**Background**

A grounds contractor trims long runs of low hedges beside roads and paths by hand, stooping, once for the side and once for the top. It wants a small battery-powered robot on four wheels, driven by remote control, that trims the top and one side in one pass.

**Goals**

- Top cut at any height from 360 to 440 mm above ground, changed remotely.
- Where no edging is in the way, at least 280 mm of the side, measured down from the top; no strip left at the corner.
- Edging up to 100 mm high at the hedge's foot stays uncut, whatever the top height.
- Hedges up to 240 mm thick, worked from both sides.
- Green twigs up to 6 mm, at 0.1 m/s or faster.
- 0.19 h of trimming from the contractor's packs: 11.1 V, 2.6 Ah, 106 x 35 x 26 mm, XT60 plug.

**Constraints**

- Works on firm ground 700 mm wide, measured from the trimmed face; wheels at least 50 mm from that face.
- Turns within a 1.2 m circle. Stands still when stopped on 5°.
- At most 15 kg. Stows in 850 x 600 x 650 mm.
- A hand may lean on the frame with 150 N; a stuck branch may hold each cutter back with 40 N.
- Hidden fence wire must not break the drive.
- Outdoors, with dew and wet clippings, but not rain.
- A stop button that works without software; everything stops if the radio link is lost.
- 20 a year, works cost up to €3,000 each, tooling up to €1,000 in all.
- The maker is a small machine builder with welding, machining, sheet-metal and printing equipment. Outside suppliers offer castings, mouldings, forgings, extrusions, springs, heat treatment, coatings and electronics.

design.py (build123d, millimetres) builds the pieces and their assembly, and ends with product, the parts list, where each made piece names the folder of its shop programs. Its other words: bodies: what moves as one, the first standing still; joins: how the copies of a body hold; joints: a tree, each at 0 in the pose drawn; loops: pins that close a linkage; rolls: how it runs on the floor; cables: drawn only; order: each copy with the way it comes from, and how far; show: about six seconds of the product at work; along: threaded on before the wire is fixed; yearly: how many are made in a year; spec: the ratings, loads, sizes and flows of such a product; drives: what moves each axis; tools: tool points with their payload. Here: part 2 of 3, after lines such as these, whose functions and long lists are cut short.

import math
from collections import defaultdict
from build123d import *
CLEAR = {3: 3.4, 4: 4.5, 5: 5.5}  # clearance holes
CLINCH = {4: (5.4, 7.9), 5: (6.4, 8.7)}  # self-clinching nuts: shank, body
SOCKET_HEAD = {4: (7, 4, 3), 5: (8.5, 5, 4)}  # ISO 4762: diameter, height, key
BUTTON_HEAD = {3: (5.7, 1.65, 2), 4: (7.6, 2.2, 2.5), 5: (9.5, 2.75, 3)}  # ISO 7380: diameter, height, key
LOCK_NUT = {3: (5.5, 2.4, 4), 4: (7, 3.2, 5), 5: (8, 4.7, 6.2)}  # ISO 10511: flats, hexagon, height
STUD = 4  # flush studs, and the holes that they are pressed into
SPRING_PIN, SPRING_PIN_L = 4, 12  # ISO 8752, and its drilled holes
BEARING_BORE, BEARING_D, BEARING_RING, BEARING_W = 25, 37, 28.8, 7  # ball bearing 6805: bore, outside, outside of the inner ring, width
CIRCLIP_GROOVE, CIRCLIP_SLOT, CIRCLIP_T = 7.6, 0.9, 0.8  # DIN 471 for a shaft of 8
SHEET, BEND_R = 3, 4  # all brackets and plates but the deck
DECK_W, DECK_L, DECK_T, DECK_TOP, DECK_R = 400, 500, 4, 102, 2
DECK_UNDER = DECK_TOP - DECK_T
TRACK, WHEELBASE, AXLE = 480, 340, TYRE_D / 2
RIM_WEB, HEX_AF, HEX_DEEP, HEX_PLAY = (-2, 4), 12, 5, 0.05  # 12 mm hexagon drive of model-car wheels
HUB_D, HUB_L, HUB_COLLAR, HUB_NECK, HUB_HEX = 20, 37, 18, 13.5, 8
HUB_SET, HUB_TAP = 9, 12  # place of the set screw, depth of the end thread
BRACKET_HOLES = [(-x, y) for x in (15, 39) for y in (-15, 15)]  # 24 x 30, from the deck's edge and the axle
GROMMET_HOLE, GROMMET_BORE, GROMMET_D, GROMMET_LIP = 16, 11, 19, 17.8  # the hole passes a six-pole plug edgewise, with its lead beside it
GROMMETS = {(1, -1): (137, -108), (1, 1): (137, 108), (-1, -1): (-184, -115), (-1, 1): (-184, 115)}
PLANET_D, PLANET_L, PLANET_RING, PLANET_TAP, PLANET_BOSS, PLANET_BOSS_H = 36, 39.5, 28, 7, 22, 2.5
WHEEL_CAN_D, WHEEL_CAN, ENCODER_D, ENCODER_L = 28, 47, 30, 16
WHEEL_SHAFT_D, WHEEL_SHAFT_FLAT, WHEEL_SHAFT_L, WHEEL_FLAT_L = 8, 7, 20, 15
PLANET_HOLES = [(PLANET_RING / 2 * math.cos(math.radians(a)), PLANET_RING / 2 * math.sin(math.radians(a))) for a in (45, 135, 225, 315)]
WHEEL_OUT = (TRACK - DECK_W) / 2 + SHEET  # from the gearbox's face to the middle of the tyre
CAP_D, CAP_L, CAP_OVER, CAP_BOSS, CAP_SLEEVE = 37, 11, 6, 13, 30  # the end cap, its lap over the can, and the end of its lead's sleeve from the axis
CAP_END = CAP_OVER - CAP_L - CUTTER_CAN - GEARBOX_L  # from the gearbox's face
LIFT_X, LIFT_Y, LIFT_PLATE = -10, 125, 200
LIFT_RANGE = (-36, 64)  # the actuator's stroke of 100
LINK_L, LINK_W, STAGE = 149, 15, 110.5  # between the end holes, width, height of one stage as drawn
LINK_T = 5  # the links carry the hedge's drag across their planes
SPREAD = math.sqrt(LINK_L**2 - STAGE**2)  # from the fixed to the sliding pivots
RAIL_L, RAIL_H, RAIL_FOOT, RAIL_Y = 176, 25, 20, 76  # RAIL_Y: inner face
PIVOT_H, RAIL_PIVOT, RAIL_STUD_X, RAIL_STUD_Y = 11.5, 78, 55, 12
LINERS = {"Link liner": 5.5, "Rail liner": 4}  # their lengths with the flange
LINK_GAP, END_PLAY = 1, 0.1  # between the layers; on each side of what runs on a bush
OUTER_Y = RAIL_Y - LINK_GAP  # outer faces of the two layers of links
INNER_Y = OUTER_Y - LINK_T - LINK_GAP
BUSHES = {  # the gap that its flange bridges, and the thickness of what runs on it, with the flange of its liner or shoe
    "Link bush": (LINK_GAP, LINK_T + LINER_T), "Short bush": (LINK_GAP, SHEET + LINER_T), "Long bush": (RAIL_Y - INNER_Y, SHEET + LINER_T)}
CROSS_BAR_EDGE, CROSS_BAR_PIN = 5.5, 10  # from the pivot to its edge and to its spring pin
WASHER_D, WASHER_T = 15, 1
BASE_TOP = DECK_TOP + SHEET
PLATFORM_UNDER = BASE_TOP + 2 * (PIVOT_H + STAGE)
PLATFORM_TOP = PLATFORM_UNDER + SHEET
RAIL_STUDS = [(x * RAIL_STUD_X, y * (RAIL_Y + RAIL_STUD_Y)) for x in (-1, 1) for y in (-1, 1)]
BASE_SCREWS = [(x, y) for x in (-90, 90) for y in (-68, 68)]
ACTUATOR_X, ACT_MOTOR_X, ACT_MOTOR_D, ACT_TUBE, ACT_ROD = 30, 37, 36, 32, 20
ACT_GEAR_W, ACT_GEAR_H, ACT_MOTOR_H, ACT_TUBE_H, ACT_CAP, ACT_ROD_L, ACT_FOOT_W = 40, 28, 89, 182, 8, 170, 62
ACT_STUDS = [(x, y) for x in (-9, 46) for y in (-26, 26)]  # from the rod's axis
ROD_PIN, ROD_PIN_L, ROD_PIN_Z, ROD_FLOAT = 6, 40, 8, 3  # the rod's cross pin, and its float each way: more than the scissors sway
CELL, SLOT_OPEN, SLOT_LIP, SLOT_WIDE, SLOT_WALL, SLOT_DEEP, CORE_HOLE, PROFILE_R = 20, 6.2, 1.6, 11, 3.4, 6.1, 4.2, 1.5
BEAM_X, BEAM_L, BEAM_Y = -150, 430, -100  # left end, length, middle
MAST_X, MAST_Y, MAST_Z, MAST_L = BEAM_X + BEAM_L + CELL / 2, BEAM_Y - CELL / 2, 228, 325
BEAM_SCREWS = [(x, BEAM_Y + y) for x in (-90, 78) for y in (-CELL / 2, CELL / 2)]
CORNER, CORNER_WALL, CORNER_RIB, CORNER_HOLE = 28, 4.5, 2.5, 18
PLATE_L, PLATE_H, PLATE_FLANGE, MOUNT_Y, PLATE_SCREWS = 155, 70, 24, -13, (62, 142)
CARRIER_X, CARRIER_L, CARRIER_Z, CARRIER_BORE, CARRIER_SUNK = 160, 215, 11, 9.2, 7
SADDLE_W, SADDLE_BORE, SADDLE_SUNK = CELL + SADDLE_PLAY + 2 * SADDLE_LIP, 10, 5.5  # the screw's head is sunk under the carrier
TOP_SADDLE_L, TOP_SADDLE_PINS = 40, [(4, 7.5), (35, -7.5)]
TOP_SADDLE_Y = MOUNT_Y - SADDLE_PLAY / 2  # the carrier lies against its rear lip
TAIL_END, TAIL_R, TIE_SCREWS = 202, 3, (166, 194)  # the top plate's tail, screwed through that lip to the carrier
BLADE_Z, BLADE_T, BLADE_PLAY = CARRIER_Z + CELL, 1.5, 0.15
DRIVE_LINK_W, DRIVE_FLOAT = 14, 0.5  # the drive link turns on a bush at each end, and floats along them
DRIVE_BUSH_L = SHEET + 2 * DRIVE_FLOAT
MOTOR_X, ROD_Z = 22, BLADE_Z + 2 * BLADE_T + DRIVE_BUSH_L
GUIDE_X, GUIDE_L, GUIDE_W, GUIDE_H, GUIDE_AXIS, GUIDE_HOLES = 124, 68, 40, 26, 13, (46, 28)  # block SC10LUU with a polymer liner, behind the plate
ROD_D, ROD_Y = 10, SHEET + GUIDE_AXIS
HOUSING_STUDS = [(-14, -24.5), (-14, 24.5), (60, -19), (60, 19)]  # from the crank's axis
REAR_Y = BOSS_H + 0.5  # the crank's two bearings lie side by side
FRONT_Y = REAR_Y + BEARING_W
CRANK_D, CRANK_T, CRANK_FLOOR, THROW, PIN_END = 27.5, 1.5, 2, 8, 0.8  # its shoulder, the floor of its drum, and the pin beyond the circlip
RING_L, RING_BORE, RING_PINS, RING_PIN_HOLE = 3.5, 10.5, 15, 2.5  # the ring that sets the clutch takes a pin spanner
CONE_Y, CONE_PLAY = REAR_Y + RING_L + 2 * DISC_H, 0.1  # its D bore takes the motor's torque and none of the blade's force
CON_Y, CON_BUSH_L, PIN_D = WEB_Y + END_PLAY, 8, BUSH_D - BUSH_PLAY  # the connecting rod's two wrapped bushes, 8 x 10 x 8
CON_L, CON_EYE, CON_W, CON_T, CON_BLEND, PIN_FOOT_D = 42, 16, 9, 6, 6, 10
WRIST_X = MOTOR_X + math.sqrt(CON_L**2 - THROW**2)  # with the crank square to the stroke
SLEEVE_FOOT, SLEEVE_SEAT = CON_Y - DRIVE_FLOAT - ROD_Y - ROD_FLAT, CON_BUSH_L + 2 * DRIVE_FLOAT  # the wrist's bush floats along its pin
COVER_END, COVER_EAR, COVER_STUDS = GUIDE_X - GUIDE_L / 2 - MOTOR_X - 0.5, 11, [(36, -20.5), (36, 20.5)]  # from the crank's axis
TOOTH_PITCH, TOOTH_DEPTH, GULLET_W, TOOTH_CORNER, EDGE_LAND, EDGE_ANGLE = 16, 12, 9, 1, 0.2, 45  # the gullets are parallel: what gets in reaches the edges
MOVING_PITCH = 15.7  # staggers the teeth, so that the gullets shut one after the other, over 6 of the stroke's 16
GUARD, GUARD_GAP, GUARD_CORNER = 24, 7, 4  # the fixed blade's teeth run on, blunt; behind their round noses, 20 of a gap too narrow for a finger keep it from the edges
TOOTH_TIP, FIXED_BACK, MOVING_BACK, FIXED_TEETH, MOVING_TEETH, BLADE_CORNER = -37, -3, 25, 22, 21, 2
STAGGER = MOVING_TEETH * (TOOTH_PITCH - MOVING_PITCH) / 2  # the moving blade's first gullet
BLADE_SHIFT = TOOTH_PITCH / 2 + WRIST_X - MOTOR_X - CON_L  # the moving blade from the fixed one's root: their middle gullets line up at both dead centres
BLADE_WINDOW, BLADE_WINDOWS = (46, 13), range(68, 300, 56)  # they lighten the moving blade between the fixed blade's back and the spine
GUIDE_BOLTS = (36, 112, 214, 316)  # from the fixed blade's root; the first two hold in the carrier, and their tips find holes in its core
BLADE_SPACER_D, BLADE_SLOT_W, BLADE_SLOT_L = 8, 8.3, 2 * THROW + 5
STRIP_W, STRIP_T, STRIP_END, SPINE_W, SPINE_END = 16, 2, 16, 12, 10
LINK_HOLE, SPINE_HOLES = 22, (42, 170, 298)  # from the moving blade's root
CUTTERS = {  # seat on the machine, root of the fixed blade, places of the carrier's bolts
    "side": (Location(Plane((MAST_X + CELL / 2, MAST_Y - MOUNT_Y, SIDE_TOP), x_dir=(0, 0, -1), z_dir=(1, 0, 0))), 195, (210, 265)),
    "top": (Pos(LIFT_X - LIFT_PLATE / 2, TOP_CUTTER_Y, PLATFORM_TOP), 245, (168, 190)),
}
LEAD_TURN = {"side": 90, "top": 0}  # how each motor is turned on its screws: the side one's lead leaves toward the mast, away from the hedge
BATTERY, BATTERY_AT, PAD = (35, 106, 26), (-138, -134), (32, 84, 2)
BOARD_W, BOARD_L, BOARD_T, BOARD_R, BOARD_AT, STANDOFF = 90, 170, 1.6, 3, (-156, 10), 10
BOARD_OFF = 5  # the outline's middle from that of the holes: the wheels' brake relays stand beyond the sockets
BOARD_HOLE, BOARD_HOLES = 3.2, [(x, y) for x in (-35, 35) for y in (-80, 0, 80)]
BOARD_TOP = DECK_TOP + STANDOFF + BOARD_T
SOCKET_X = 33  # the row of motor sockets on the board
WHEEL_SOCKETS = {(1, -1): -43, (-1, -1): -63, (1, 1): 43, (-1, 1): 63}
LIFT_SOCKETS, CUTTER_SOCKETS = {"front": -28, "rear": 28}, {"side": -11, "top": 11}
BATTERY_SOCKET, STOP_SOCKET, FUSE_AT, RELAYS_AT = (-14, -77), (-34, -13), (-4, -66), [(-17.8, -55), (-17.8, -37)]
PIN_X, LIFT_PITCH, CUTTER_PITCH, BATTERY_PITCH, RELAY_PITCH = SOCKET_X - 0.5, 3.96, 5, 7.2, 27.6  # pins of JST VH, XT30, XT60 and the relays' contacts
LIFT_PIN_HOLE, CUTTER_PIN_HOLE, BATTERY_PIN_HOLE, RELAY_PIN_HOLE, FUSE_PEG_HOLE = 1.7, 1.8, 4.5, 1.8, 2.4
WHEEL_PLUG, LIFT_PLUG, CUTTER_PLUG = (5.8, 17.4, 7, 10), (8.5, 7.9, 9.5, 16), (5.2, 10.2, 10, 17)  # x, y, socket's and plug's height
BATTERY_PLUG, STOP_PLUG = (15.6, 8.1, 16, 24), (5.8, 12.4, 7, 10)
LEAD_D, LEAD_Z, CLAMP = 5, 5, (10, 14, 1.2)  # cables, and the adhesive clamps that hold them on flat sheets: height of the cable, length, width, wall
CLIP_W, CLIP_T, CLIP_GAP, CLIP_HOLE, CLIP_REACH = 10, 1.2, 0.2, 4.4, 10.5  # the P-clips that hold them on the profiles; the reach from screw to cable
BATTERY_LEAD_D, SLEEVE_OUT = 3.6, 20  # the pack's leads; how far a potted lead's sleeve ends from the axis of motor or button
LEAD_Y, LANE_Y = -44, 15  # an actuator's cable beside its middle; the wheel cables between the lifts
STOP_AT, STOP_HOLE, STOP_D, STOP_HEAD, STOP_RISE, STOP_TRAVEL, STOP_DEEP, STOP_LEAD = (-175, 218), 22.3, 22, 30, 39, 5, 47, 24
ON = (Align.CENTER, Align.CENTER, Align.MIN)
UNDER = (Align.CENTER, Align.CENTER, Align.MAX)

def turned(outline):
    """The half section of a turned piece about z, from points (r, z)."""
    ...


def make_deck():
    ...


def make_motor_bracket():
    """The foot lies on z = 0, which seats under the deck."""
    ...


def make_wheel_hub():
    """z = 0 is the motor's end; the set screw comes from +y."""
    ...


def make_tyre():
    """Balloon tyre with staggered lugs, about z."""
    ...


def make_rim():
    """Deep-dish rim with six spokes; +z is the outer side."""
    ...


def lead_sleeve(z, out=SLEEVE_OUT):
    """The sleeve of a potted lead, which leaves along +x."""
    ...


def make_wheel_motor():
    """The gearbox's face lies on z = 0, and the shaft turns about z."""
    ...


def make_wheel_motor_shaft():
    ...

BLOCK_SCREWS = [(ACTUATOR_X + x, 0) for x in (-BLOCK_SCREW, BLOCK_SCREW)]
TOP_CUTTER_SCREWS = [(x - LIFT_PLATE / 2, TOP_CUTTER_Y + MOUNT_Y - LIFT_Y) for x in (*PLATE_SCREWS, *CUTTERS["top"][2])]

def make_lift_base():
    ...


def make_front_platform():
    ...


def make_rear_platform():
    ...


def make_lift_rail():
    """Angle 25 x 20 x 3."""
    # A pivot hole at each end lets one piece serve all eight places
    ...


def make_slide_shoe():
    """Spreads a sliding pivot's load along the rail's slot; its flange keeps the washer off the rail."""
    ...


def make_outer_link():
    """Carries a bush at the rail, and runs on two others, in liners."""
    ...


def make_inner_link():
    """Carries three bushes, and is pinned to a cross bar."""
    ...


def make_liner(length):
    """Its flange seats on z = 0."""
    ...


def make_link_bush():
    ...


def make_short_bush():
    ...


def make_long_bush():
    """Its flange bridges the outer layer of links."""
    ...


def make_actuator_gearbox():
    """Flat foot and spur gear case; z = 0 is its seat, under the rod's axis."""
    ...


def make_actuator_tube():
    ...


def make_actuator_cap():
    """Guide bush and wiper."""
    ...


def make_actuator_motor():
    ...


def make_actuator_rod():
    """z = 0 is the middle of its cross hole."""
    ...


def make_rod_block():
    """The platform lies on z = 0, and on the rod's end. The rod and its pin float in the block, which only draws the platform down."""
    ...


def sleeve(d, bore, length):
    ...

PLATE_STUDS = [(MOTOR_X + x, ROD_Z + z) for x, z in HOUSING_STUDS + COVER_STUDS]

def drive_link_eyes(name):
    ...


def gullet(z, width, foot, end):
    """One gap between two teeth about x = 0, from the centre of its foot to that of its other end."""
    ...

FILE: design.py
def blade(root, pitch, teeth, back, edge_z, back_z, guard=0, width=GULLET_W, corner=TOOTH_CORNER, bolts=(), slots=(), screws=(), windows=()):
    """A toothed strip along x; its edges lie at edge_z, against the other blade, and are bevelled toward back_z. The bevels run out where the guards begin."""
    way, wide = math.copysign(1, back_z - edge_z), (BLADE_T - EDGE_LAND) / math.tan(math.radians(EDGE_ANGLE))
    tip, foot, gullets = TOOTH_TIP - guard, TOOTH_TIP + TOOTH_DEPTH - width / 2, [(root + k * pitch, 0) for k in range(teeth + 1)]
    with BuildPart() as bevel:
        loft([gullet(edge_z + way * EDGE_LAND, width, foot, TOOTH_TIP), gullet(back_z, width + 2 * wide, foot, TOOTH_TIP)], ruled=True)
    gap = gullet(0, width, foot, tip - 1)
    with BuildPart() as strip:
        with BuildSketch() as plan:
            with Locations((root, tip)):
                Rectangle(teeth * pitch, back - tip, align=(Align.MIN, Align.MIN))
            with Locations(*gullets):
                add(gap, mode=Mode.SUBTRACT)
            fillet(plan.vertices().group_by(Axis.Y)[-1], BLADE_CORNER)
            fillet(plan.vertices().group_by(Axis.Y)[0], corner)
            for x in bolts:
                with Locations((x, MOUNT_Y)):
                    Circle(CLEAR[5] / 2, mode=Mode.SUBTRACT)
            for x in slots:
                with Locations((x, MOUNT_Y)):
                    SlotCenterToCenter(BLADE_SLOT_L, BLADE_SLOT_W, mode=Mode.SUBTRACT)
            for x, d in screws:
                with Locations((x, ROD_Y)):
                    Circle(CLEAR[d] / 2, mode=Mode.SUBTRACT)
            for x in windows:
                with Locations((x, FIXED_BACK + BLADE_WINDOW[1] / 2)):
                    SlotOverall(*BLADE_WINDOW, mode=Mode.SUBTRACT)
        extrude(amount=BLADE_T)
        with Locations(*gullets):
            add(bevel.part, mode=Mode.SUBTRACT)
    return strip.part


def make_fixed_blade():
    return blade(0, TOOTH_PITCH, FIXED_TEETH, FIXED_BACK, BLADE_T, 0, GUARD, GUARD_GAP, GUARD_CORNER, bolts=GUIDE_BOLTS)


def make_moving_blade():
    return blade(STAGGER, MOVING_PITCH, MOVING_TEETH, MOVING_BACK, 0, BLADE_T, slots=[x - TOOTH_PITCH / 2 for x in GUIDE_BOLTS],
                 screws=[(LINK_HOLE, 5), *((x, 4) for x in SPINE_HOLES)], windows=BLADE_WINDOWS)


def make_guide_block():
    """Its seat lies on z = 0, and the rod runs along x."""
    with BuildPart() as block:
        with BuildSketch(Plane.YZ):
            side = [(GUIDE_W / 2, 0), (GUIDE_W / 2, 21), (8.5, 21), (6.5, GUIDE_H)]
            Polygon(*side, *[(-y, z) for y, z in side[::-1]], align=None)
        extrude(amount=GUIDE_L / 2, both=True)
        with Locations(Location((0, 0, GUIDE_AXIS), (0, 90, 0))):
            Cylinder(9.5, GUIDE_L, mode=Mode.SUBTRACT)
            Cylinder(9.5, GUIDE_L - 10)  # the liner, between two retaining rings
            Cylinder(ROD_D / 2 + 0.03, GUIDE_L, mode=Mode.SUBTRACT)
        with GridLocations(*GUIDE_HOLES, 2, 2):
            Cylinder(2.15, GUIDE_H, align=ON, mode=Mode.SUBTRACT)
            Cylinder(2.5, 12, align=ON, mode=Mode.SUBTRACT)
    return block.part


def make_bearing_inner():
    return sleeve(BEARING_RING, BEARING_BORE, BEARING_W)


def make_bearing_outer():
    with BuildPart() as ring:
        Cylinder(BEARING_D / 2, BEARING_W, align=ON)
        chamfer(ring.edges().filter_by(GeomType.CIRCLE), 0.3)
        Hole(BEARING_RING / 2 + 0.05)
    return ring.part


# ======== Electrics
def make_control_board():
    with BuildPart() as board:
        with BuildSketch():
            with Locations((BOARD_OFF, 0)):
                RectangleRounded(BOARD_W, BOARD_L, BOARD_R)
            with Locations(*BOARD_HOLES):
                Circle(BOARD_HOLE / 2, mode=Mode.SUBTRACT)
            for sockets, pitch, d in ((LIFT_SOCKETS, LIFT_PITCH, LIFT_PIN_HOLE), (CUTTER_SOCKETS, CUTTER_PITCH, CUTTER_PIN_HOLE)):
                with Locations(*[(PIN_X, y) for y in sockets.values()]), GridLocations(0, pitch, 1, 2):
                    Circle(d / 2, mode=Mode.SUBTRACT)
            for points, pitch, d in (([BATTERY_SOCKET], BATTERY_PITCH, BATTERY_PIN_HOLE), (RELAYS_AT, RELAY_PITCH, RELAY_PIN_HOLE)):
                with Locations(*points), GridLocations(pitch, 0, 2, 1):
                    Circle(d / 2, mode=Mode.SUBTRACT)
            with Locations(FUSE_AT):
                Circle(FUSE_PEG_HOLE / 2, mode=Mode.SUBTRACT)
        extrude(amount=BOARD_T)
    return board.part


def make_battery():
    with BuildPart() as pack:
        Box(*BATTERY, align=ON)
        fillet(pack.edges(), 3.5)
    return pack.part


def make_battery_pad():
    with BuildPart() as pad:
        Box(*PAD, align=ON)
    return pad.part


def make_socket(size):
    """A shrouded header with a key slot."""
    # Its pins pass through the board and are soldered there; pins and latch are left off
    x, y, high, _ = size
    with BuildPart() as socket:
        Box(x, y, high, align=ON)
        with Locations((0, 0, 2)):
            Box(x - 1.6, y - 1.6, high, align=ON, mode=Mode.SUBTRACT)
            with Locations((x / 2, 0)):
                Box(2, 2, high, align=ON, mode=Mode.SUBTRACT)
    return socket.part


def make_plug(size):
    x, y, high, top = size
    with BuildPart() as plug:
        with Locations((0, 0, 2)):
            Box(x - 1.7, y - 1.7, top - 2, align=ON)
            with Locations((x / 2 - 0.6, 0)):
                Box(1.2, 1.8, high - 2, align=ON)  # key
        with Locations((0, 0, top)):
            Box(x, y, top - high - 1, align=UNDER)  # grip
    return plug.part


def make_standoff():
    with BuildPart() as standoff:
        with BuildSketch():
            RegularPolygon(2.75, 6, major_radius=False)
            Circle(1.5, mode=Mode.SUBTRACT)
        extrude(amount=STANDOFF)
    return standoff.part


def make_cable_clamp():
    """The lead runs along x."""
    with BuildPart() as clamp:
        with BuildSketch(Plane.YZ):
            Rectangle(*CLAMP[1:], align=(Align.CENTER, Align.MIN))
            Rectangle(LEAD_D, LEAD_Z, align=(Align.CENTER, Align.MIN))
            with Locations((0, LEAD_Z)):
                Circle(LEAD_D / 2 + CLAMP[2])
                Circle(LEAD_D / 2, mode=Mode.SUBTRACT)
                Rectangle(LEAD_D / 2, LEAD_D, align=(Align.CENTER, Align.MIN), mode=Mode.SUBTRACT)
        extrude(amount=CLAMP[0] / 2, both=True)
    return clamp.part


def make_p_clip():
    """Drawn closed, its lower leg on z = 0: the lead runs along y above x = 0, and the screw stands toward +x."""
    loop, bend, end = (LEAD_D + CLIP_T) / 2, 1 + CLIP_T / 2, CLIP_REACH + CLIP_W / 2  # to the middle of the band
    axis, upper = loop + CLIP_T / 2, 1.5 * CLIP_T + CLIP_GAP
    fall = math.degrees(math.asin((axis - upper - bend) / (loop + bend)))
    knee = (loop + bend) * math.cos(math.radians(fall))
    with BuildPart() as clip:
        with BuildLine(Plane.XZ) as band:
            Line((end, CLIP_T / 2), (0, CLIP_T / 2))
            CenterArc((0, axis), loop, -90, -270 - fall)
            CenterArc((knee, upper + bend), bend, 180 - fall, 90 + fall)
            Line((knee, upper), (end, upper))
        with BuildSketch(Plane((end, 0, CLIP_T / 2), x_dir=(0, 1, 0), z_dir=(-1, 0, 0))):
            Rectangle(CLIP_W, CLIP_T)
        sweep(path=band.line)
        with Locations((CLIP_REACH, 0)):
            Hole(CLIP_HOLE / 2)
        fillet(clip.edges().filter_by(Axis.Z).group_by(Axis.X)[-1], 0.4 * CLIP_W)
    return clip.part


def make_grommet():
    """Slit on one side, so that it goes round a lead that is already laid."""
    with BuildPart() as grommet:
        Cylinder(GROMMET_D / 2, 2, align=ON)
        with Locations((0, 0, -DECK_T)):
            Cone(GROMMET_HOLE / 2 - 0.5, GROMMET_LIP / 2, 2.5, align=UNDER)  # the lip that snaps through the deck
        fillet(grommet.edges().filter_by(GeomType.CIRCLE).filter_by(lambda e: e.center().Z > -1), 0.8)
        Cylinder(GROMMET_HOLE / 2, DECK_T, align=UNDER)
        Cylinder(GROMMET_BORE / 2, 4 * DECK_T, mode=Mode.SUBTRACT)
        Box(GROMMET_D, 0.3, 4 * DECK_T, align=(Align.MIN, Align.CENTER, Align.CENTER), mode=Mode.SUBTRACT)
    return grommet.part


def make_stop_body():
    with BuildPart() as body:
        Cylinder(STOP_HEAD / 2 - 0.25, 11, align=ON)
        fillet(body.edges().group_by(Axis.Z)[-1], 1.2)
        Cylinder(STOP_D / 2, 13, align=UNDER)
        with Locations((0, 0, 11)):
            Cylinder(9.15, 2 * STOP_TRAVEL + 2, mode=Mode.SUBTRACT)
    return body.part


def make_stop_head():
    with BuildPart() as head:
        with Locations((0, 0, STOP_RISE)):
            Cylinder(STOP_HEAD / 2, 19, align=UNDER)
            fillet(head.edges().group_by(Axis.Z)[-1], 9)
            Cylinder(9, STOP_RISE - 10.2, align=UNDER)
    return head.part


def make_stop_nut():
    with BuildPart() as nut:
        with Locations((0, 0, -DECK_T)):
            Cylinder(14.5, 6, align=UNDER)
            with PolarLocations(14.5, 12):
                Cylinder(1.4, 6, align=UNDER, mode=Mode.SUBTRACT)
            Cylinder(STOP_D / 2, 6, align=UNDER, mode=Mode.SUBTRACT)
    return nut.part


def make_stop_contacts():
    """Both contacts, potted in a closed case."""
    with BuildPart() as contacts:
        with Locations((0, 0, -13)):
            Box(29.5, 29.5, STOP_DEEP - 13, align=UNDER)
            fillet(contacts.edges().filter_by(Axis.Z), 5)
        add(lead_sleeve(-STOP_LEAD))
    return contacts.part


# ======== Standard fasteners
def make_socket_screw(d, length):
    across, high, key = SOCKET_HEAD[d]
    with BuildPart() as screw:
        revolve(turned([(0, -length), (0.38 * d, -length), (d / 2, 0.12 * d - length), (d / 2, 0), (across / 2, 0), (across / 2, 0.9 * high), (0.45 * across, high), (0, high)]), Axis.Z)
        with BuildSketch(Plane.XY.offset(high)):
            RegularPolygon(key / 2, 6, major_radius=False)
        extrude(amount=-0.55 * high, mode=Mode.SUBTRACT)
    return screw.part


def make_button_screw(d, length):
    across, high, key = BUTTON_HEAD[d]
    with BuildPart() as screw:
        with BuildSketch(Plane.XZ):
            with BuildLine():
                Polyline((0.65 * key, high), (0, high), (0, -length), (0.38 * d, -length), (d / 2, 0.12 * d - length), (d / 2, 0), (across / 2, 0), (across / 2, 0.15 * high))
                RadiusArc((across / 2, 0.15 * high), (0.65 * key, high), -0.7 * across)
            make_face()
        revolve(axis=Axis.Z)
        with BuildSketch(Plane.XY.offset(high)):
            RegularPolygon(key / 2, 6, major_radius=False)
        extrude(amount=-0.6 * high, mode=Mode.SUBTRACT)
    return screw.part


def make_set_screw(length):
    with BuildPart() as screw:
        Cylinder(2, length, align=UNDER)
        chamfer(screw.edges().group_by(Axis.Z)[0], 0.45)
        with BuildSketch():
            RegularPolygon(1, 6, major_radius=False)
        extrude(amount=-2, mode=Mode.SUBTRACT)
    return screw.part


def make_lock_nut(d):
    flats, hexagon, high = LOCK_NUT[d]
    with BuildPart() as nut:
        with BuildSketch():
            RegularPolygon(flats / 2, 6, major_radius=False)
        extrude(amount=hexagon)
        with Locations((0, 0, hexagon)):
            Cone(0.47 * flats, 0.4 * flats, high - hexagon, align=ON)
        Hole(d / 2)
    return nut.part


def make_flange_nut():
    """DIN 6923 M5."""
    # The teeth under its flange are left off
    with BuildPart() as nut:
        with BuildSketch():
            RegularPolygon(4, 6, major_radius=False)
        extrude(amount=5)
        revolve(turned([(0, 0), (5.9, 0), (5.9, 1), (3.9, 1.9), (0, 1.9)]), Axis.Z)
        Hole(2.5)
    return nut.part


def make_spring_pin(d, length):
    """ISO 8752, as it sits in its hole, from z = 0 downward."""
    with BuildPart() as pin:
        Cylinder(d / 2, length, align=UNDER)
        chamfer(pin.edges().filter_by(GeomType.CIRCLE), 0.1 * d)
        Cylinder(0.3 * d, length, align=UNDER, mode=Mode.SUBTRACT)
        with Locations((0, -d / 2)):
            Box(0.12 * d, d, length, align=UNDER, mode=Mode.SUBTRACT)
    return pin.part


def make_circlip():
    """DIN 471 8 x 0.8, as it sits in its groove."""
    with BuildPart() as clip:
        with BuildSketch():
            with Locations((0, 0.3)):
                Circle(5)
            with Locations((-2.1, -4.6), (2.1, -4.6)):
                RectangleRounded(2.4, 3.6, 0.8)
            with Locations((-2.1, -5.3), (2.1, -5.3)):
                Circle(0.6, mode=Mode.SUBTRACT)
            Circle(CIRCLIP_GROOVE / 2, mode=Mode.SUBTRACT)
            Rectangle(1.8, 8, align=(Align.CENTER, Align.MAX), mode=Mode.SUBTRACT)
        extrude(amount=CIRCLIP_T)
    return clip.part


def make_clinch_nut(d):
    shank, body = CLINCH[d]
    with BuildPart() as nut:
        Cylinder(body / 2, 2, align=ON)
        Cylinder(shank / 2, 0.9, align=UNDER)
        Hole(d / 2)
    return nut.part


def make_stud():
    with BuildPart() as stud:
        Cylinder(STUD / 2, 12, align=ON)
        chamfer(stud.edges().group_by(Axis.Z)[-1], 0.45)
    return stud.part


def make_slot_nut(d):
    """Its shoulders lie on z = 0, under the lips of a slot along x; a sprung ball on the slot's floor keeps it where it is put."""
    with BuildPart() as nut:
        with BuildSketch(Plane.YZ.offset(-4)):
            Polygon((-4.5, 0), (-4.5, -2.1), (-3.5, -3.1), (3.5, -3.1), (4.5, -2.1), (4.5, 0), (2.9, 0), (2.9, 1.3), (-2.9, 1.3), (-2.9, 0), align=None)
        extrude(amount=11.5, dir=(1, 0, 0))
        Hole(d / 2)
        with Locations((5, 0, SLOT_LIP - SLOT_DEEP + 1.75)):
            Sphere(1.75)
    return nut.part


# ======== Where each copy stands, what it moves with, and when it goes in
X, Y, Z = Vector(1, 0, 0), Vector(0, 1, 0), Vector(0, 0, 1)
places, bodies, order = defaultdict(list), defaultdict(list, chassis=[]), []
joins, joints, loops, drives, wheels, tools, cables = [], [], [], [], [], [], []


def facing(point, z_dir, x_dir=None):
    """The place at a point whose z axis lies along z_dir."""
    return Location(Plane(Vector(point), x_dir=x_dir or (Y if abs(z_dir.X) > 0.5 else X), z_dir=z_dir))


def copy(piece, place, body="chassis"):
    places[piece].append(place)
    bodies[body].append(name := f"{piece}-{len(places[piece])}")
    return name


def put(steps, names, *moves):
    """A step of assembly; the moves lead from the copies' place outward."""
    names = [names] if isinstance(names, str) else list(names)
    if len(moves) > 1:
        steps.append({"put": names, "path": [tuple(m) for m in moves]})
    else:
        steps.append({"put": names, "from": tuple(moves[0].normalized()), "travel": moves[0].length} if moves else {"put": names})


def aside(steps, group, own_steps, *moves):
    steps.append({"group": group, "steps": own_steps})
    put(steps, "@" + group, *moves)


def joint(name, kind, on, moves, at, axis, **more):
    joints.append({"name": name, "type": kind, "on": on, "moves": moves, "at": tuple(at), "axis": tuple(axis), **more})


def loop(first, second, at, **more):
    loops.append({"between": [first, second], "at": tuple(at), "axis": tuple(Y), **more})


def corner_name(side, end):
    return f"{'front' if end < 0 else 'rear'} {'right' if side > 0 else 'left'} wheel"


def fit_wheel(side, end):
    name, out, y = corner_name(side, end), X * side, end * WHEELBASE / 2
    bracket = facing((side * DECK_W / 2, y, DECK_UNDER), -Z, out)
    motor = facing((side * (DECK_W / 2 - SHEET), y, AXLE), out, -Y * side)
    wheel = motor * Pos(0, 0, WHEEL_OUT)
    hub = wheel * Pos(0, 0, RIM_WEB[0] - HUB_L)
    put(order, copy("Motor bracket", bracket), -Z * 30)
    put(order, [copy("Bracket screw", bracket * Pos(x, w, SHEET)) for x, w in BRACKET_HOLES], -Z * 60)
    put(order, [copy("Lock nut M3", bracket * facing((x, w, -DECK_T), -Z)) for x, w in BRACKET_HOLES], Z * 20)
    unit = [copy("Wheel motor", facing(motor.position, out, -Y * end)), copy("Wheel motor shaft", motor, name)]
    put(order, unit, -out * 30, -Z * 60)
    put(order, [copy("Motor screw, thread lock", motor * Pos(x, w, SHEET)) for x, w in PLANET_HOLES], out * 30)
    put(order, copy("Wheel hub", hub, name), out * 30)
    put(order, copy("Hub set screw, thread lock", hub * facing((0, WHEEL_SHAFT_FLAT - WHEEL_SHAFT_D / 2 + 6, HUB_SET), Y), name), -Z * 20)
    tyre = copy("Tyre", wheel * Rot(0, 0, 90), name)
    put(order, [copy("Rim", wheel, name), tyre], out * 70)
    put(order, copy("Wheel washer", wheel * Pos(0, 0, RIM_WEB[1]), name), out * 40)
    put(order, copy("Wheel screw, thread lock", wheel * Pos(0, 0, RIM_WEB[1] + 0.8), name), out * 50)
    joint(name, "hinge", "chassis", name, wheel.position, X)
    # 0.93 N m an ampere beyond the idle 0.25 A; the bridge limits the motor to 2.75 A. Turning on the spot takes 1.8 N m at a friction of 1.
    drives.append({"joint": name, "by": unit, "rated": 2.0, "peak": 2.3, "speed": 450})
    wheels.append([name, tyre])


def fit_platform(lift, end, steps):
    """The platform is built aside, set on the actuator's rod, and screwed to the upper rails and the rod block."""
    body, own = f"{lift} platform", []
    seat = Pos(LIFT_X, end * LIFT_Y, PLATFORM_UNDER)
    put(own, plate := copy(f"{lift.capitalize()} platform", seat, body))
    put(own, pressed := [copy("Flush stud", seat * facing((x, y, SHEET), -Z), body) for x, y in RAIL_STUDS], Z * 20)
    if lift == "front":
        beam = []
        put(beam, copy("Beam", Pos(BEAM_X, BEAM_Y, PLATFORM_TOP + CELL / 2), body))
        put(beam, [copy("Slot nut", facing((x, y, PLATFORM_TOP + SLOT_LIP), -Z), body) for x, y in BEAM_SCREWS], -X * 250)
        aside(own, "beam", beam, Z * 30)
        put(own, [copy("Plate screw, thread lock", facing((x, y, PLATFORM_UNDER), -Z), body) for x, y in BEAM_SCREWS], -Z * 40)
    else:
        put(own, nuts := [copy("Clinch nut M5", seat * facing((x, y, 0), -Z), body) for x, y in TOP_CUTTER_SCREWS], -Z * 40)
        pressed = pressed + nuts
    joins.extend([name, plate, "press"] for name in pressed)
    aside(steps, body, own, Z * 50)
    for s in (-1, 1):
        put(steps, [copy("Lock nut M4", seat * facing((x, y, -SHEET), -Z), body) for x, y in RAIL_STUDS if y * s > 0], -Z * 20, Y * s * 30)
    put(steps, [copy("Lift screw, thread lock", seat * Pos(x, y, SHEET), body) for x, y in BLOCK_SCREWS], Z * 40)


PIVOT_SCREWS = {(False, True): "Pivot screw", (True, True): "Long pivot screw",  # by whether it is long, and whether a nut holds it
                (False, False): "Cross bar screw, thread lock", (True, False): "Long cross bar screw, thread lock"}


def build_scissors(lift, end):
    """Two stages in each of two planes, with their four rails: built on its side, and each pivot is screwed up as soon as it is put together."""
    platform, lower, upper, steps = f"{lift} platform", f"{lift} lower inner links", f"{lift} upper inner links", []
    middle = Vector(LIFT_X, end * LIFT_Y, 0)
    fixed = [middle + Vector(RAIL_PIVOT, 0, BASE_TOP + PIVOT_H + k * STAGE) for k in range(3)]
    sliding = [p - X * SPREAD for p in fixed]
    crossing = [(fixed[k] + sliding[k + 1]) / 2 for k in range(2)]
    planes = {-1: "near", 1: "far"}
    foot, head = ({s: f"{lift} {stage} {plane} link" for s, plane in planes.items()} for stage in ("lower", "upper"))

    def link(into, piece, s, a, b, body, bushes):
        """A link from a to b, with its bushes and liners pressed in."""
        out, face, own = Y * s, OUTER_Y if piece == "Outer link" else INNER_Y, []
        put(own, name := copy(piece, facing(a + out * (face - LINK_T), out, (b - a).normalized()), body))
        put(own, pressed := [copy(bush, facing(p + out * face, out), body) for bush, p in bushes], out * 20)
        joins.extend([bush, name, "press"] for bush in pressed)
        aside(into, f"bushed {name.lower()}", own, out * 30)
        return name

    def portal(body, a, b, bushes, *moves):
        """Two inner links, pinned to their cross bar at a."""
        own, along = [], (b - a).normalized()
        put(own, bar := copy("Cross bar", facing(a, Y, along), body))
        for s in planes:
            put(own, pin := copy("Spring pin", facing(a + along * CROSS_BAR_PIN + Y * s * INNER_Y, Y * s, along), body), Y * s * 20)
            joins.extend([[pin, bar, "press"], [pin, link(own, "Inner link", s, a, b, body, bushes), "press"]])
        aside(steps, body, own, *moves)

    def fasten(s, *pivots):
        """Each pivot: its place, its body, its bush, and whether a nut holds it. The washer comes on its screw."""
        out, nuts = Y * s, []
        for p, body, bush, nut in pivots:
            face, own = OUTER_Y if bush == "Short bush" else INNER_Y, []
            top = face + sum(BUSHES[bush]) + END_PLAY
            put(own, screw := copy(PIVOT_SCREWS[bush == "Long bush", nut], facing(p + out * (top + WASHER_T), out), body))
            put(own, copy("Pivot washer", facing(p + out * top, out), body), -out * 30)
            aside(steps, f"{screw.lower()} with its washer", own, out * 45)
            if nut:
                nuts.append(copy("Flange nut", facing(p + out * (face - LINK_T), -out), body))
        if nuts:
            put(steps, nuts, -out * 15, -X * 200)

    def outer(s, stage):
        a, b, body = (fixed[0], sliding[1], foot[s]) if stage == 0 else (sliding[2], fixed[1], head[s])
        link(steps, "Outer link", s, a, b, body, [("Short bush", a), ("Link liner", crossing[stage]), ("Link liner", b)])

    on_lower = [(crossing[0], lower, "Link bush", True), (fixed[1], lower, "Link bush", False)]
    on_upper = [(sliding[1], upper, "Link bush", True), (crossing[1], upper, "Link bush", True)]
    portal(lower, fixed[1], sliding[0], [("Link bush", fixed[1]), ("Link bush", crossing[0]), ("Long bush", sliding[0])])
    for stage in range(2):
        outer(-1, stage)
        fasten(-1, on_lower[stage])
    portal(upper, fixed[2], sliding[1], [("Long bush", fixed[2]), ("Link bush", crossing[1]), ("Link bush", sliding[1])], Y * 8, Z * 250)
    fasten(-1, *on_upper)
    for stage in range(2):
        outer(1, stage)
        fasten(1, on_lower[stage], on_upper[stage])

    for s, plane in planes.items():
        out = Y * s
        for stage, z, up, holder, pivots in (("lower", BASE_TOP, Z, "chassis", [(sliding[0], lower, "Long bush", True), (fixed[0], foot[s], "Short bush", True)]),
                                             ("upper", PLATFORM_UNDER, -Z, platform, [(sliding[2], head[s], "Short bush", True), (fixed[2], upper, "Long bush", False)])):
            shoe, at, own = f"{lift} {stage} {plane} shoe", pivots[0][0] + out * RAIL_Y, []
            put(own, rail := copy("Lift rail", facing(middle + out * RAIL_Y + Z * z, up, X * s * up.Z), holder))
            put(own, liner := copy("Rail liner", facing(pivots[1][0] + out * (RAIL_Y + SHEET), out), holder), out * 25)
            joins.append([liner, rail, "press"])
            aside(steps, f"lined {rail.lower()}", own, out * 30)
            put(steps, copy("Slide shoe", facing(at, out), shoe), out * 25)
            fasten(s, *pivots)
            joint(shoe, "slide", holder, shoe, at, X)
            loop(shoe, pivots[0][1], at)
        joint(foot[s], "hinge", "chassis", foot[s], fixed[0] + out * RAIL_Y, Y)
        joint(head[s], "hinge", lower, head[s], fixed[1] + out * OUTER_Y, Y)
        if s < 0:
            joint(lower, "hinge", foot[s], lower, crossing[0] + out * OUTER_Y, Y)
            joint(upper, "hinge", platform, upper, fixed[2] + out * RAIL_Y, Y)
        else:
            loop(foot[s], lower, crossing[0] + out * OUTER_Y)
        loop(foot[s], upper, sliding[1] + out * OUTER_Y)
        loop(head[s], upper, crossing[1] + out * OUTER_Y)
    return steps


def fit_lift(lift, end):
    body, steps = f"{lift} platform", []
    seat = Pos(LIFT_X, end * LIFT_Y, DECK_TOP)
    actuator = seat * Pos(ACTUATOR_X, 0, SHEET)
    block = Pos(LIFT_X + ACTUATOR_X, end * LIFT_Y, PLATFORM_UNDER)
    foot_studs = [(ACTUATOR_X + x, y) for x, y in ACT_STUDS]
    put(steps, base := copy("Lift base", seat))
    put(steps, pressed := [copy("Flush stud", seat * Pos(x, y)) for x, y in RAIL_STUDS + foot_studs], -Z * 20)
    put(steps, nuts := [copy("Clinch nut M4", seat * Pos(x, y, SHEET)) for x, y in BASE_SCREWS], Z * 20)
    joins.extend([name, base, "press"] for name in pressed + nuts)
    motor, rod = copy("Actuator motor", actuator), copy("Actuator rod", block * Pos(0, 0, -ROD_PIN_Z), body)
    put(steps, [copy("Actuator gearbox", actuator), copy("Actuator tube", actuator), cap := copy("Actuator cap", actuator), motor, rod], Z * 30)
    put(steps, [copy("Lock nut M4", seat * Pos(x, y, 2 * SHEET)) for x, y in foot_studs], Z * 260)
    put(steps, copy("Rod block", block, body), Z * 20)
    put(steps, pin := copy("Rod pin", block * facing((0, -ROD_PIN_L / 2, -ROD_PIN_Z), -Y), body), -Y * 50)
    joins.append([pin, rod, "press"])
    joint(f"{lift} lift", "slide", "chassis", body, actuator.position + Z * ACT_TUBE_H, Z, range=LIFT_RANGE)
    drives.append({"joint": f"{lift} lift", "by": [cap, rod], "rated": 500, "peak": 750, "speed": 10})
    aside(steps, f"{lift} scissors", build_scissors(lift, end), Z * 260)
    for s in (-1, 1):
        put(steps, [copy("Lock nut M4", seat * Pos(x, y, 2 * SHEET)) for x, y in RAIL_STUDS if y * s > 0], Z * 20, Y * s * 30)
    fit_platform(lift, end, steps)
    aside(order, f"{lift} lift", steps, Z * 300)
    put(order, [copy("Lift screw, thread lock", seat * facing((x, y, -DECK_T), -Z)) for x, y in BASE_SCREWS], -Z * 30)


def fit_mast():
    """The mast gets its nuts and saddles while it lies on the bench."""
    body, face, own = "front platform", MAST_X - CELL / 2, []
    for z, way in ((PLATFORM_TOP + CELL, Z), (PLATFORM_TOP, -Z)):
        corner = facing((face, MAST_Y, z), way, -X)
        put(order, copy("Slot nut", corner * Pos(CORNER_HOLE, 0, -SLOT_LIP), body), X * 30)
        put(order, copy("Corner bracket", corner, body), X * 40)
        put(order, copy("Frame screw, thread lock", corner * Pos(CORNER_HOLE, 0, CORNER_WALL), body), way * 40)
    seat, _, bolts = CUTTERS["side"]
    heights = (PLATFORM_TOP - CORNER_HOLE, PLATFORM_TOP + CELL + CORNER_HOLE, MAST_Z + MAST_L - CORNER_HOLE)
    screws = [copy("Frame screw, thread lock", facing((face - CORNER_WALL, MAST_Y, z), -X), body) for z in heights]
    put(own, copy("Mast", Location(Plane((MAST_X, MAST_Y, MAST_Z), x_dir=Z, z_dir=X)), body))
    put(own, [copy("Slot nut", facing((face + SLOT_LIP, MAST_Y, z), -X, -Z), body) for z in heights], Z * 240)
    put(own, [copy("Slot nut", seat * Pos(x, MOUNT_Y, -SLOT_LIP), body) for x in (*PLATE_SCREWS, *bolts)], Z * 240)
    put(own, copy("Corner bracket", facing((face, MAST_Y, MAST_Z + MAST_L), -Z, -X), body), -X * 30)  # a spare one at the mast's top, which carries nothing
    put(own, screws[2], -X * 40)
    put(own, [copy("Side saddle", seat * Pos(x, MOUNT_Y), body) for x in bolts], X * 30)
    put(own, [copy("Locating screw, thread lock", seat * Pos(x, MOUNT_Y, CARRIER_Z - SADDLE_SUNK), body) for x in bolts], X * 45)
    aside(order, "mast", own, X * 30)
    put(order, screws[:2], -X * 40)

def build_cutter_bar(name, body):
    """Carrier and blades are stacked lying flat, and go on and off the machine as one."""
    (seat, root, _), blade_body, steps = CUTTERS[name], f"{name} blade", []
    along, up = Plane(seat).x_dir, Plane(seat).z_dir
    moving, strip_z = seat * Pos(root + BLADE_SHIFT, 0, BLADE_Z + BLADE_T), BLADE_Z + 2 * BLADE_T + BLADE_PLAY
    put(steps, copy(f"{name.capitalize()} carrier", seat * Pos(CARRIER_X, MOUNT_Y, CARRIER_Z + CELL / 2), body))
    put(steps, [copy("Slot nut", seat * Pos(root + x, MOUNT_Y, BLADE_Z - SLOT_LIP), body) for x in GUIDE_BOLTS[:2]], along * 160)
    if name == "top":
        put(steps, [copy("Slot nut", seat * facing((x, MOUNT_Y + CELL / 2 - SLOT_LIP, CARRIER_Z + CELL / 2), Y), body) for x in TIE_SCREWS], -along * 60)
    put(steps, copy("Fixed blade", seat * Pos(root, 0, BLADE_Z), body), up * 30)
    put(steps, knife := copy("Moving blade", moving, blade_body), up * 30)
    put(steps, [copy("Blade spacer", seat * Pos(root + x, MOUNT_Y, BLADE_Z + BLADE_T), body) for x in GUIDE_BOLTS], up * 20)
    put(steps, copy("Pressure strip", seat * Pos(root, MOUNT_Y, strip_z), body), up * 20)
    put(steps, [copy("Locating screw, thread lock" if k < 2 else "Blade bolt", seat * Pos(root + x, MOUNT_Y, strip_z + STRIP_T), body) for k, x in enumerate(GUIDE_BOLTS)], up * 30)
    put(steps, [copy("Lock nut M5", seat * facing((root + x, MOUNT_Y, BLADE_Z), -Z), body) for x in GUIDE_BOLTS[2:]], -up * 30)
    put(steps, copy("Blade spine", moving * Pos(0, ROD_Y, BLADE_T), blade_body), up * 20)
    put(steps, [copy("Blade screw", moving * Pos(x, ROD_Y, BLADE_T + SHEET), blade_body) for x in SPINE_HOLES], up * 30)
    put(steps, [copy("Lock nut M4", moving * facing((x, ROD_Y, 0), -Z), blade_body) for x in SPINE_HOLES], -up * 30)
    tools.append({"on": knife, "at": tuple((moving * Pos(MOVING_TEETH * TOOTH_PITCH / 2, TOOTH_TIP + 2, 0)).position), "payload_kg": 0})
    return steps


def build_crank(name, motor, crank, body):
    """The clutch is set on the bench, and the crank is then bonded into the bearings of its housing."""
    crank_body, steps, own = f"{name} crank", [], []
    put(own, drum := copy("Crank", crank, crank_body))
    put(own, copy("Clutch cone", crank, crank_body), -Y * 25)
    put(own, copy("Disc spring", crank * facing((0, 0, CONE_Y), -Z), crank_body), -Y * 20)
    put(own, copy("Disc spring", crank * Pos(0, 0, REAR_Y + RING_L), crank_body), -Y * 20)
    put(own, copy("Clutch ring", crank * Pos(0, 0, REAR_Y), crank_body), -Y * 20)
    put(steps, housing := copy("Crank housing", motor, body))
    for which, y in (("Rear", REAR_Y), ("Front", FRONT_Y)):
        put(steps, rings := [copy(f"{which} bearing {ring} ring", motor * Pos(0, 0, y), on) for ring, on in (("inner", crank_body), ("outer", body))], Y * 20)
        joins.extend([[rings[0], drum, "glue"], [rings[1], housing, "press"]])
    aside(steps, f"{name} crank with its clutch", own, Y * 30)
    return steps


def build_cutter_drive(name, body):
    """Motor, crank, push rod and drive link on their plate."""
    seat, crank_body, con_body, blade_body, steps = CUTTERS[name][0], f"{name} crank", f"{name} connecting rod", f"{name} blade", []
    along, up = Plane(seat).x_dir, Plane(seat).z_dir
    motor = seat * facing((MOTOR_X, 0, ROD_Z), Y)
    crank = motor * Rot(0, 0, 180)
    guide = seat * facing((GUIDE_X, SHEET, ROD_Z), Y)
    pin, wrist = crank * Pos(0, THROW, CON_Y), seat * facing((WRIST_X, CON_Y, ROD_Z), Y)

    put(steps, plate := copy("Top cutter plate" if name == "top" else "Cutter plate", seat, body))
    put(steps, studs := [copy("Flush stud", seat * facing((x, 0, z), Y), body) for x, z in PLATE_STUDS], -Y * 20)
    joins.extend([stud, plate, "press"] for stud in studs)
    put(steps, unit := [copy("Cutter motor", motor * Rot(0, 0, LEAD_TURN[name]), body), copy("Cutter motor shaft", crank, crank_body)], -Y * 40)
    put(steps, [copy("Motor screw, thread lock", motor * Pos(x, y, SHEET), body) for x, y in PLANET_HOLES], Y * 30)
    aside(steps, f"{name} crank housing", build_crank(name, motor, crank, body), Y * 30)
    put(steps, [copy("Lock nut M4", motor * Pos(x, y, 2 * SHEET), body) for x, y in HOUSING_STUDS], Y * 30)
    put(steps, copy("Guide block", guide, body), Y * 30)
    put(steps, [copy("Frame screw, thread lock", guide * facing((i * GUIDE_HOLES[0] / 2, k * GUIDE_HOLES[1] / 2, -SHEET), -Z), body) for i in (-1, 1) for k in (-1, 1)], -Y * 40)
    put(steps, copy("Push rod", seat * Pos(WRIST_X, ROD_Y, ROD_Z), blade_body), along * 120)

    own = []
    put(own, rod := copy("Connecting rod", facing(pin.position + Y * (CON_BUSH_L - CON_T) / 2, Y, (wrist.position - pin.position).normalized()), con_body))
    put(own, eyes := [copy("Rod bush", place, con_body) for place in (pin, wrist)], Y * 20)
    joins.extend([eye, rod, "press"] for eye in eyes)
    put(own, copy("Pin sleeve", wrist * Pos(0, 0, -DRIVE_FLOAT - SLEEVE_FOOT), blade_body), -Y * 20)
    aside(steps, con_body, own, Y * 30)
    put(steps, copy("Circlip", pin * Pos(0, 0, CON_BUSH_L + END_PLAY), crank_body), Y * 20)
    put(steps, copy("Wrist washer", wrist * Pos(0, 0, CON_BUSH_L + DRIVE_FLOAT), blade_body), Y * 20)
    put(steps, copy("Pin screw, thread lock", wrist * Pos(0, 0, CON_BUSH_L + DRIVE_FLOAT + WASHER_T), blade_body), Y * 30)
    put(steps, copy("Crank cover", motor * Pos(0, 0, SHEET), body), Y * 50)
    put(steps, [copy("Lock nut M4", motor * Pos(x, y, 2 * SHEET), body) for x, y in COVER_STUDS], Y * 50)

    eye = seat * facing((drive_link_eyes(name)[0], ROD_Y, ROD_Z), -Z)
    put(steps, copy("Drive bush", eye, blade_body), -up * 20)
    put(steps, copy(f"{name.capitalize()} drive link", seat * Pos(0, ROD_Y, ROD_Z - DRIVE_FLOAT - SHEET), blade_body), -up * 20)
    put(steps, copy("Pivot washer", eye * Pos(0, 0, DRIVE_BUSH_L), blade_body), -up * 20)
    put(steps, copy("Frame screw, thread lock", eye * Pos(0, 0, DRIVE_BUSH_L + WASHER_T), blade_body), -up * 30)

    joint(crank_body, "hinge", body, crank_body, (motor * Pos(0, 0, FRONT_Y)).position, Y)
    joint(con_body, "hinge", crank_body, con_body, pin.position + Y * CON_BUSH_L / 2, Y)
    joint(blade_body, "slide", body, blade_body, (seat * Pos(GUIDE_X, ROD_Y, ROD_Z)).position, along)
    loop(con_body, blade_body, wrist.position + Y * CON_BUSH_L / 2)
    # 0.19 N m an ampere beyond the idle 1.2 A; the bridge limits the motor to 22 A. That is 500 N at mid stroke, which an 8 mm twig needs; one of 6 mm needs 280.
    # Wire stops the blade: the clutch slips at 6 N m, which the gearbox bears for good. That is 970 N at most on the blade, and 2.2 kN on a bearing that bears 2.6.
    drives.append({"joint": crank_body, "by": unit, "rated": 1.7, "peak": 4.0, "speed": 2580})
    return steps


def fit_cutter(name, body):
    (seat, _, bolts), blade_body = CUTTERS[name], f"{name} blade"
    up = Plane(seat).z_dir
    if name == "top":
        put(order, saddle := copy("Top saddle", seat * Pos(CARRIER_X, TOP_SADDLE_Y), body), up * 30)
        put(order, pins := [copy("Spring pin", seat * Pos(CARRIER_X + x, TOP_SADDLE_Y + y, SPRING_PIN_L - SHEET), body) for x, y in TOP_SADDLE_PINS], up * 40)
        joins.extend([pin, piece, "press"] for pin in pins for piece in (saddle, "Rear platform-1"))
    aside(order, f"{name} cutter bar", build_cutter_bar(name, body), up * 50)
    if name == "top":
        put(order, [copy("Carrier bolt, thread lock", seat * Pos(x, MOUNT_Y, BLADE_Z - CARRIER_SUNK), body) for x in bolts], up * 50)
    else:
        for piece, s in (("Saddle bolt", -1), ("Lock nut M5", 1)):
            put(order, [copy(piece, seat * facing((x, MOUNT_Y + s * SADDLE_W / 2, CARRIER_Z + CELL / 2), Y * s), body) for x in bolts], Y * s * 45)
    aside(order, f"{name} cutter drive", build_cutter_drive(name, body), up * 90)
    if name == "side":
        put(order, [copy("Locating screw, thread lock", seat * Pos(x, MOUNT_Y, SHEET), body) for x in PLATE_SCREWS], up * 80)
    else:
        for piece, z in (("Plate washer", SHEET), ("Frame screw, thread lock", SHEET + WASHER_T)):  # the washers keep the screws' tips off the link that slides under them
            put(order, [copy(piece, seat * Pos(x, MOUNT_Y, z), body) for x in PLATE_SCREWS], up * 80)
        for piece, y in (("Tie washer", SHEET), ("Tie screw, thread lock", SHEET + WASHER_T)):
            put(order, [copy(piece, seat * facing((x, y, CARRIER_Z + CELL / 2), Y), body) for x in TIE_SCREWS], Y * 40)
    eye = seat * Pos(drive_link_eyes(name)[1], ROD_Y, ROD_Z - DRIVE_BUSH_L)
    put(order, copy("Drive bush", eye, blade_body), up * 20)
    put(order, copy("Pivot washer", eye * Pos(0, 0, DRIVE_BUSH_L), blade_body), up * 20)
    put(order, copy("Blade bolt", eye * Pos(0, 0, DRIVE_BUSH_L + WASHER_T), blade_body), up * 30)
    put(order, copy("Lock nut M5", eye * facing((0, 0, -BLADE_T), -Z), blade_body), -up * 15)


BOARD = Pos(*BOARD_AT, DECK_TOP + STANDOFF)
CONNECTORS = [  # kind, size, place on the board
    *[("Wheel", WHEEL_PLUG, (SOCKET_X, y)) for y in WHEEL_SOCKETS.values()],
    *[("Lift", LIFT_PLUG, (SOCKET_X, y)) for y in LIFT_SOCKETS.values()],
    *[("Cutter", CUTTER_PLUG, (PIN_X, y)) for y in CUTTER_SOCKETS.values()],
    ("Battery", BATTERY_PLUG, BATTERY_SOCKET), ("Stop", STOP_PLUG, STOP_SOCKET)]


def fit_electrics():
    button = Pos(*STOP_AT, DECK_TOP)
    put(order, [copy("Stop button body", button), head := copy("Stop button head", button, "stop button")], Z * 30)
    put(order, copy("Stop button nut", button), -Z * 20)
    put(order, copy("Stop button contacts", button), -Z * 20)
    joint("stop button", "slide", "chassis", "stop button", button.position + Z * STOP_RISE, -Z, range=(0, STOP_TRAVEL), holds_by=["Stop button body-1", head])
    put(order, [copy("Standoff", BOARD * Pos(x, y, -STANDOFF)) for x, y in BOARD_HOLES], Z * 20)
    put(order, [copy("Standoff screw, thread lock", BOARD * facing((x, y, -STANDOFF - DECK_T), -Z)) for x, y in BOARD_HOLES], -Z * 20)
    put(order, board := copy("Control board", BOARD), Z * 30)
    put(order, [copy("Board screw, thread lock", BOARD * Pos(x, y, BOARD_T)) for x, y in BOARD_HOLES], Z * 30)
    for kind, _, (x, y) in CONNECTORS:
        put(order, pair := [copy(f"{kind} {part}", BOARD * Pos(x, y, BOARD_T)) for part in ("socket", "plug")], Z * 30)
        joins.append([pair[0], board, "solder"])
    put(order, [copy("Grommet", Pos(x, y, DECK_TOP)) for x, y in GROMMETS.values()], Z * 20)  # round the leads, once their plugs are through
    put(order, pad := copy("Battery pad", Pos(*BATTERY_AT, DECK_TOP)), Z * 20)
    put(order, battery := copy("Battery", Pos(*BATTERY_AT, DECK_TOP + PAD[2])), Z * 30)
    joins.extend([[pad, "Deck-1", "glue"], [battery, pad, "glue"]])  # the two halves of the pad part by hand, so the battery lifts off for charging


put(order, copy("Deck", Pos(0, 0, DECK_UNDER)))
for corner in GROMMETS:
    fit_wheel(*corner)
fit_lift("front", -1)
fit_lift("rear", 1)
fit_mast()
fit_cutter("side", "front platform")
fit_cutter("top", "rear platform")
fit_electrics()


# ======== Cables
def cable(d, finish, *runs):
    """Each run is a body, followed by the places and directions that the cable has on it."""
    cables.append({"d": d, "finish": finish, "through": [[body, tuple(point), tuple(Vector(way).normalized())] for body, *stops in runs for point, way in stops]})


def clamp(seat, foot, way, up=Z, body="chassis"):
    """Sticks a clamp on the copy named, and gives the cable's way through it."""
    moves = (Z * 50, X * math.copysign(200, foot[0])) if seat.startswith("Lift base") else (up * 8,)  # under a platform it comes in from the open end
    put(order, name := copy("Cable clamp", facing(foot, up, way), body), *moves)
    joins.append([name, seat, "glue"])
    return [(Vector(foot) + up * LEAD_Z + way * end * CLAMP[0] / 2, way) for end in (-1, 1)]


def into(plug, x, y, rise=4):
    """The last stretch, straight down into a plug on the board."""
    top = Vector(BOARD_AT[0] + x, BOARD_AT[1] + y, BOARD_TOP + plug[3])
    return [(top + Z * rise, -Z), (top, -Z)]


def through_deck(corner, dy=0):
    x, y = GROMMETS[corner]
    return [((x, y + dy, DECK_UNDER - 6), Z), ((x, y + dy, DECK_TOP + 6), Z)]


OVER_DECK = {  # the wheel cables between their grommets and the board
    (1, -1): [((132, -72, 148), (-0.3, 1, 0)), ((85, -LANE_Y, 125), (-1, 0.3, -0.4)), *clamp("Deck-1", (-20, -LANE_Y, DECK_TOP), -X), ((-100, -24, 150), (-1, -0.5, 0.2))],
    (1, 1): [((130, 75, 165), (-0.3, -1, 0.7)), ((75, LANE_Y, 190), (-1, -0.2, -0.2)), *clamp("Deck-1", (-20, LANE_Y, DECK_TOP), -X), ((-80, 20, 135), (-1, 0.4, 0.6)), ((-104, 41, 150), (-1, 0.7, 0))],
    (-1, -1): [((-174, -86, 152), (0.4, 1, 0.7)), ((-146, -58, 168), (1, 0.35, 0))],
    (-1, 1): [((-156, 98, 150), (1, -0.7, 0))],
}
for (side, end), stops in OVER_DECK.items():
    x, y = side * (DECK_W / 2 - SHEET - PLANET_L - WHEEL_CAN - ENCODER_L / 2), end * (WHEELBASE / 2 - SLEEVE_OUT)
    hole_x, hole_y = GROMMETS[side, end]
    shared = 2.5 * ((side, end) == (-1, 1))  # this grommet takes the stop button's lead too
    under = [((x, y, AXLE), -Y * end), ((hole_x - side * 18, hole_y - shared + end * 4 * (side > 0), AXLE + 7), (side, -0.6 * end * (side > 0), 0.2))]
    cable(LEAD_D, "black rubber", ("chassis", *under, *through_deck((side, end), -shared), *stops, *into(WHEEL_PLUG, SOCKET_X, WHEEL_SOCKETS[side, end])))

for base, lift, end, last in (("Lift base-1", "front", -1, [((-92, -135, 140), (-0.2, 1, 0.6)), ((-110, -42, 166), (-0.5, 1, 0))]), ("Lift base-2", "rear", 1, [((-102, 58, 166), (-0.7, -0.8, 0.15))])):
    y, z = end * LIFT_Y, BASE_TOP + LEAD_Z
    loop_out = [((LIFT_X + ACTUATOR_X + ACT_MOTOR_X + ACT_GEAR_W / 2 + 4, y, BASE_TOP + ACT_GEAR_H / 2), X), ((105, y, z + 7), X), ((128, y + LEAD_Y / 2, z + 3), -Y), ((105, y + LEAD_Y, z), -X)]
    held = [stop for x in (82, -42) for stop in clamp(base, (x, y + LEAD_Y, BASE_TOP), -X)]
    cable(LEAD_D, "light grey plastic", ("chassis", *loop_out, *held, *last, *into(LIFT_PLUG, SOCKET_X, LIFT_SOCKETS[lift])))


def p_clip(foot, way, aside_of, travel):
    """Screws a P-clip to a nut in the back slot of mast or beam, which slides in from the end that the cable runs toward; gives the cable's way through it."""
    body, foot = "front platform", Vector(foot)
    put(order, copy("Slot nut M4", facing(foot - Y * SLOT_LIP, Y, -way), body), way * travel)
    put(order, copy("P-clip", facing(foot + aside_of * CLIP_REACH, Y, -aside_of), body), Y * 12)
    for piece, y in (("Clip washer", 0), ("Clip screw, thread lock", 0.8)):
        put(order, copy(piece, facing(foot + Y * (2 * CLIP_T + CLIP_GAP + y), Y), body), Y * 20)
    return [(foot + aside_of * CLIP_REACH + Y * (CLIP_T + LEAD_D / 2) + way * end * CLIP_W / 2, way) for end in (-1, 1)]


def motor_lead(name):
    """Where a cutter motor's lead leaves its sleeve."""
    sleeve_end = Plane(CUTTERS[name][0] * facing((MOTOR_X, 0, ROD_Z), Y) * Rot(0, 0, LEAD_TURN[name]) * Pos(CAP_SLEEVE, 0, CAP_END + CAP_L / 2))
    return sleeve_end.origin, sleeve_end.x_dir


# The side cutter's cable runs down the back of the mast and along the back of the beam, and hangs from the beam's far end.
behind = BEAM_Y + CELL + CLIP_T + LEAD_D / 2
on_mast = [stop for z in (535, 420) for stop in p_clip((MAST_X, MAST_Y + CELL / 2, z), -Z, -X, MAST_L)]
on_beam = [stop for x in (245, 130, BEAM_X + 8) for stop in p_clip((x, BEAM_Y + CELL, PLATFORM_TOP + CELL / 2), -X, -Z, BEAM_L)]
on_platform = [((LIFT_X + end * (LIFT_PLATE / 2 + 2), behind, PLATFORM_TOP + LEAD_D / 2 + 0.5), -X) for end in (1, -1)]
cable(LEAD_D, "dark grey plastic",
      ("front platform", motor_lead("side"), ((285, -155, 578), (-0.15, 1, -0.2)), ((280, -115, 570), (0, 1, -0.1)), *on_mast, ((277, -77, 380), (-0.2, 0.25, -1)),
       *on_beam[:4], *on_platform, *on_beam[4:], ((-205, -82, 300), (-0.35, -0.1, -1))),
      ("chassis", ((-190, -96, 185), (0.7, -0.15, -1)), ((-122, -102, 138), (1, 0, -0.6)), *clamp("Lift base-1", (-75, -102, BASE_TOP), X),
       ((-52, -84, 120), (0, 1, 0.7)), ((-102, -20, 166), (-1, 1, 0)), *into(CUTTER_PLUG, PIN_X, CUTTER_SOCKETS["side"])))

# The top cutter's cable hangs between the lifts.
body = "rear platform"
cable(LEAD_D, "dark grey plastic",
      (body, motor_lead("top"), ((-33, 14, 373), (0.5, 1, -0.7)), *clamp("Rear platform-1", (0, 35, PLATFORM_TOP), X, Z, body), ((40, 12, 350), (1, -0.7, -0.6)), ((78, 0, 270), (0.05, 0, -1))),
      ("chassis", ((45, 0, 160), (-0.7, 0, -1)), *clamp("Deck-1", (-55, 0, DECK_TOP), -X), ((-101, 10, 156), (-1, 0.6, 0.2)), *into(CUTTER_PLUG, PIN_X, CUTTER_SOCKETS["top"])))

for dx, finish in ((BATTERY_PITCH / 2, "red plastic"), (-BATTERY_PITCH / 2, "black plastic")):
    start = Vector(BATTERY_AT[0] + dx, BATTERY_AT[1] + BATTERY[1] / 2, DECK_TOP + PAD[2] + BATTERY[2] - 5)
    cable(BATTERY_LEAD_D, finish, ("chassis", (start, (0, 1, 1)), ((-152 + dx, -66 + 2 * dx, 155), (-1, 0, 0.2)), *into(BATTERY_PLUG, BATTERY_SOCKET[0] + dx, BATTERY_SOCKET[1], 2)))

# The stop button's lead is clamped under the deck, above the motor.
cable(LEAD_D, "red plastic", ("chassis", ((STOP_AT[0] + SLEEVE_OUT, STOP_AT[1], DECK_TOP - STOP_LEAD), X),
                              *[stop for y in (188, 152) for stop in clamp("Deck-1", (-128, y, DECK_UNDER), -Y, -Z)], ((-162, 121, 74), (-1, -0.3, -0.1)),
                              *through_deck((-1, 1), 2.5), ((-190, 98, 152), (-0.2, -1, 0.3)), ((-190, 20, 155), -Y), *into(STOP_PLUG, *STOP_SOCKET)))

if __name__ == "__main__":
    def each(piece, shape):
        return [place * shape for place in places[piece]]

    assembly = Compound(children=[
        *each("Deck", make_deck()),  # Deck
        *each("Motor bracket", make_motor_bracket()),  # Motor bracket
        *each("Wheel motor", make_wheel_motor()),  # Wheel motor
        *each("Wheel motor shaft", make_wheel_motor_shaft()),  # Wheel motor shaft
        *each("Wheel hub", make_wheel_hub()),  # Wheel hub
        *each("Rim", make_rim()),  # Rim
        *each("Tyre", make_tyre()),  # Tyre
        *each("Lift base", make_lift_base()),  # Lift base
        *each("Lift rail", make_lift_rail()),  # Lift rail
        *each("Actuator gearbox", make_actuator_gearbox()),  # Actuator gearbox
        *each("Actuator tube", make_actuator_tube()),  # Actuator tube
        *each("Actuator cap", make_actuator_cap()),  # Actuator cap
        *each("Actuator motor", make_actuator_motor()),  # Actuator motor
        *each("Actuator rod", make_actuator_rod()),  # Actuator rod
        *each("Rod block", make_rod_block()),  # Rod block
        *each("Front platform", make_front_platform()),  # Front platform
        *each("Rear platform", make_rear_platform()),  # Rear platform
        *each("Outer link", make_outer_link()),  # Outer link
        *each("Inner link", make_inner_link()),  # Inner link
        *each("Link bush", make_link_bush()),  # Link bush
        *each("Short bush", make_short_bush()),  # Short bush
        *each("Long bush", make_long_bush()),  # Long bush
        *each("Link liner", make_liner(LINERS["Link liner"])),  # Link liner
        *each("Rail liner", make_liner(LINERS["Rail liner"])),  # Rail liner
        *each("Slide shoe", make_slide_shoe()),  # Slide shoe
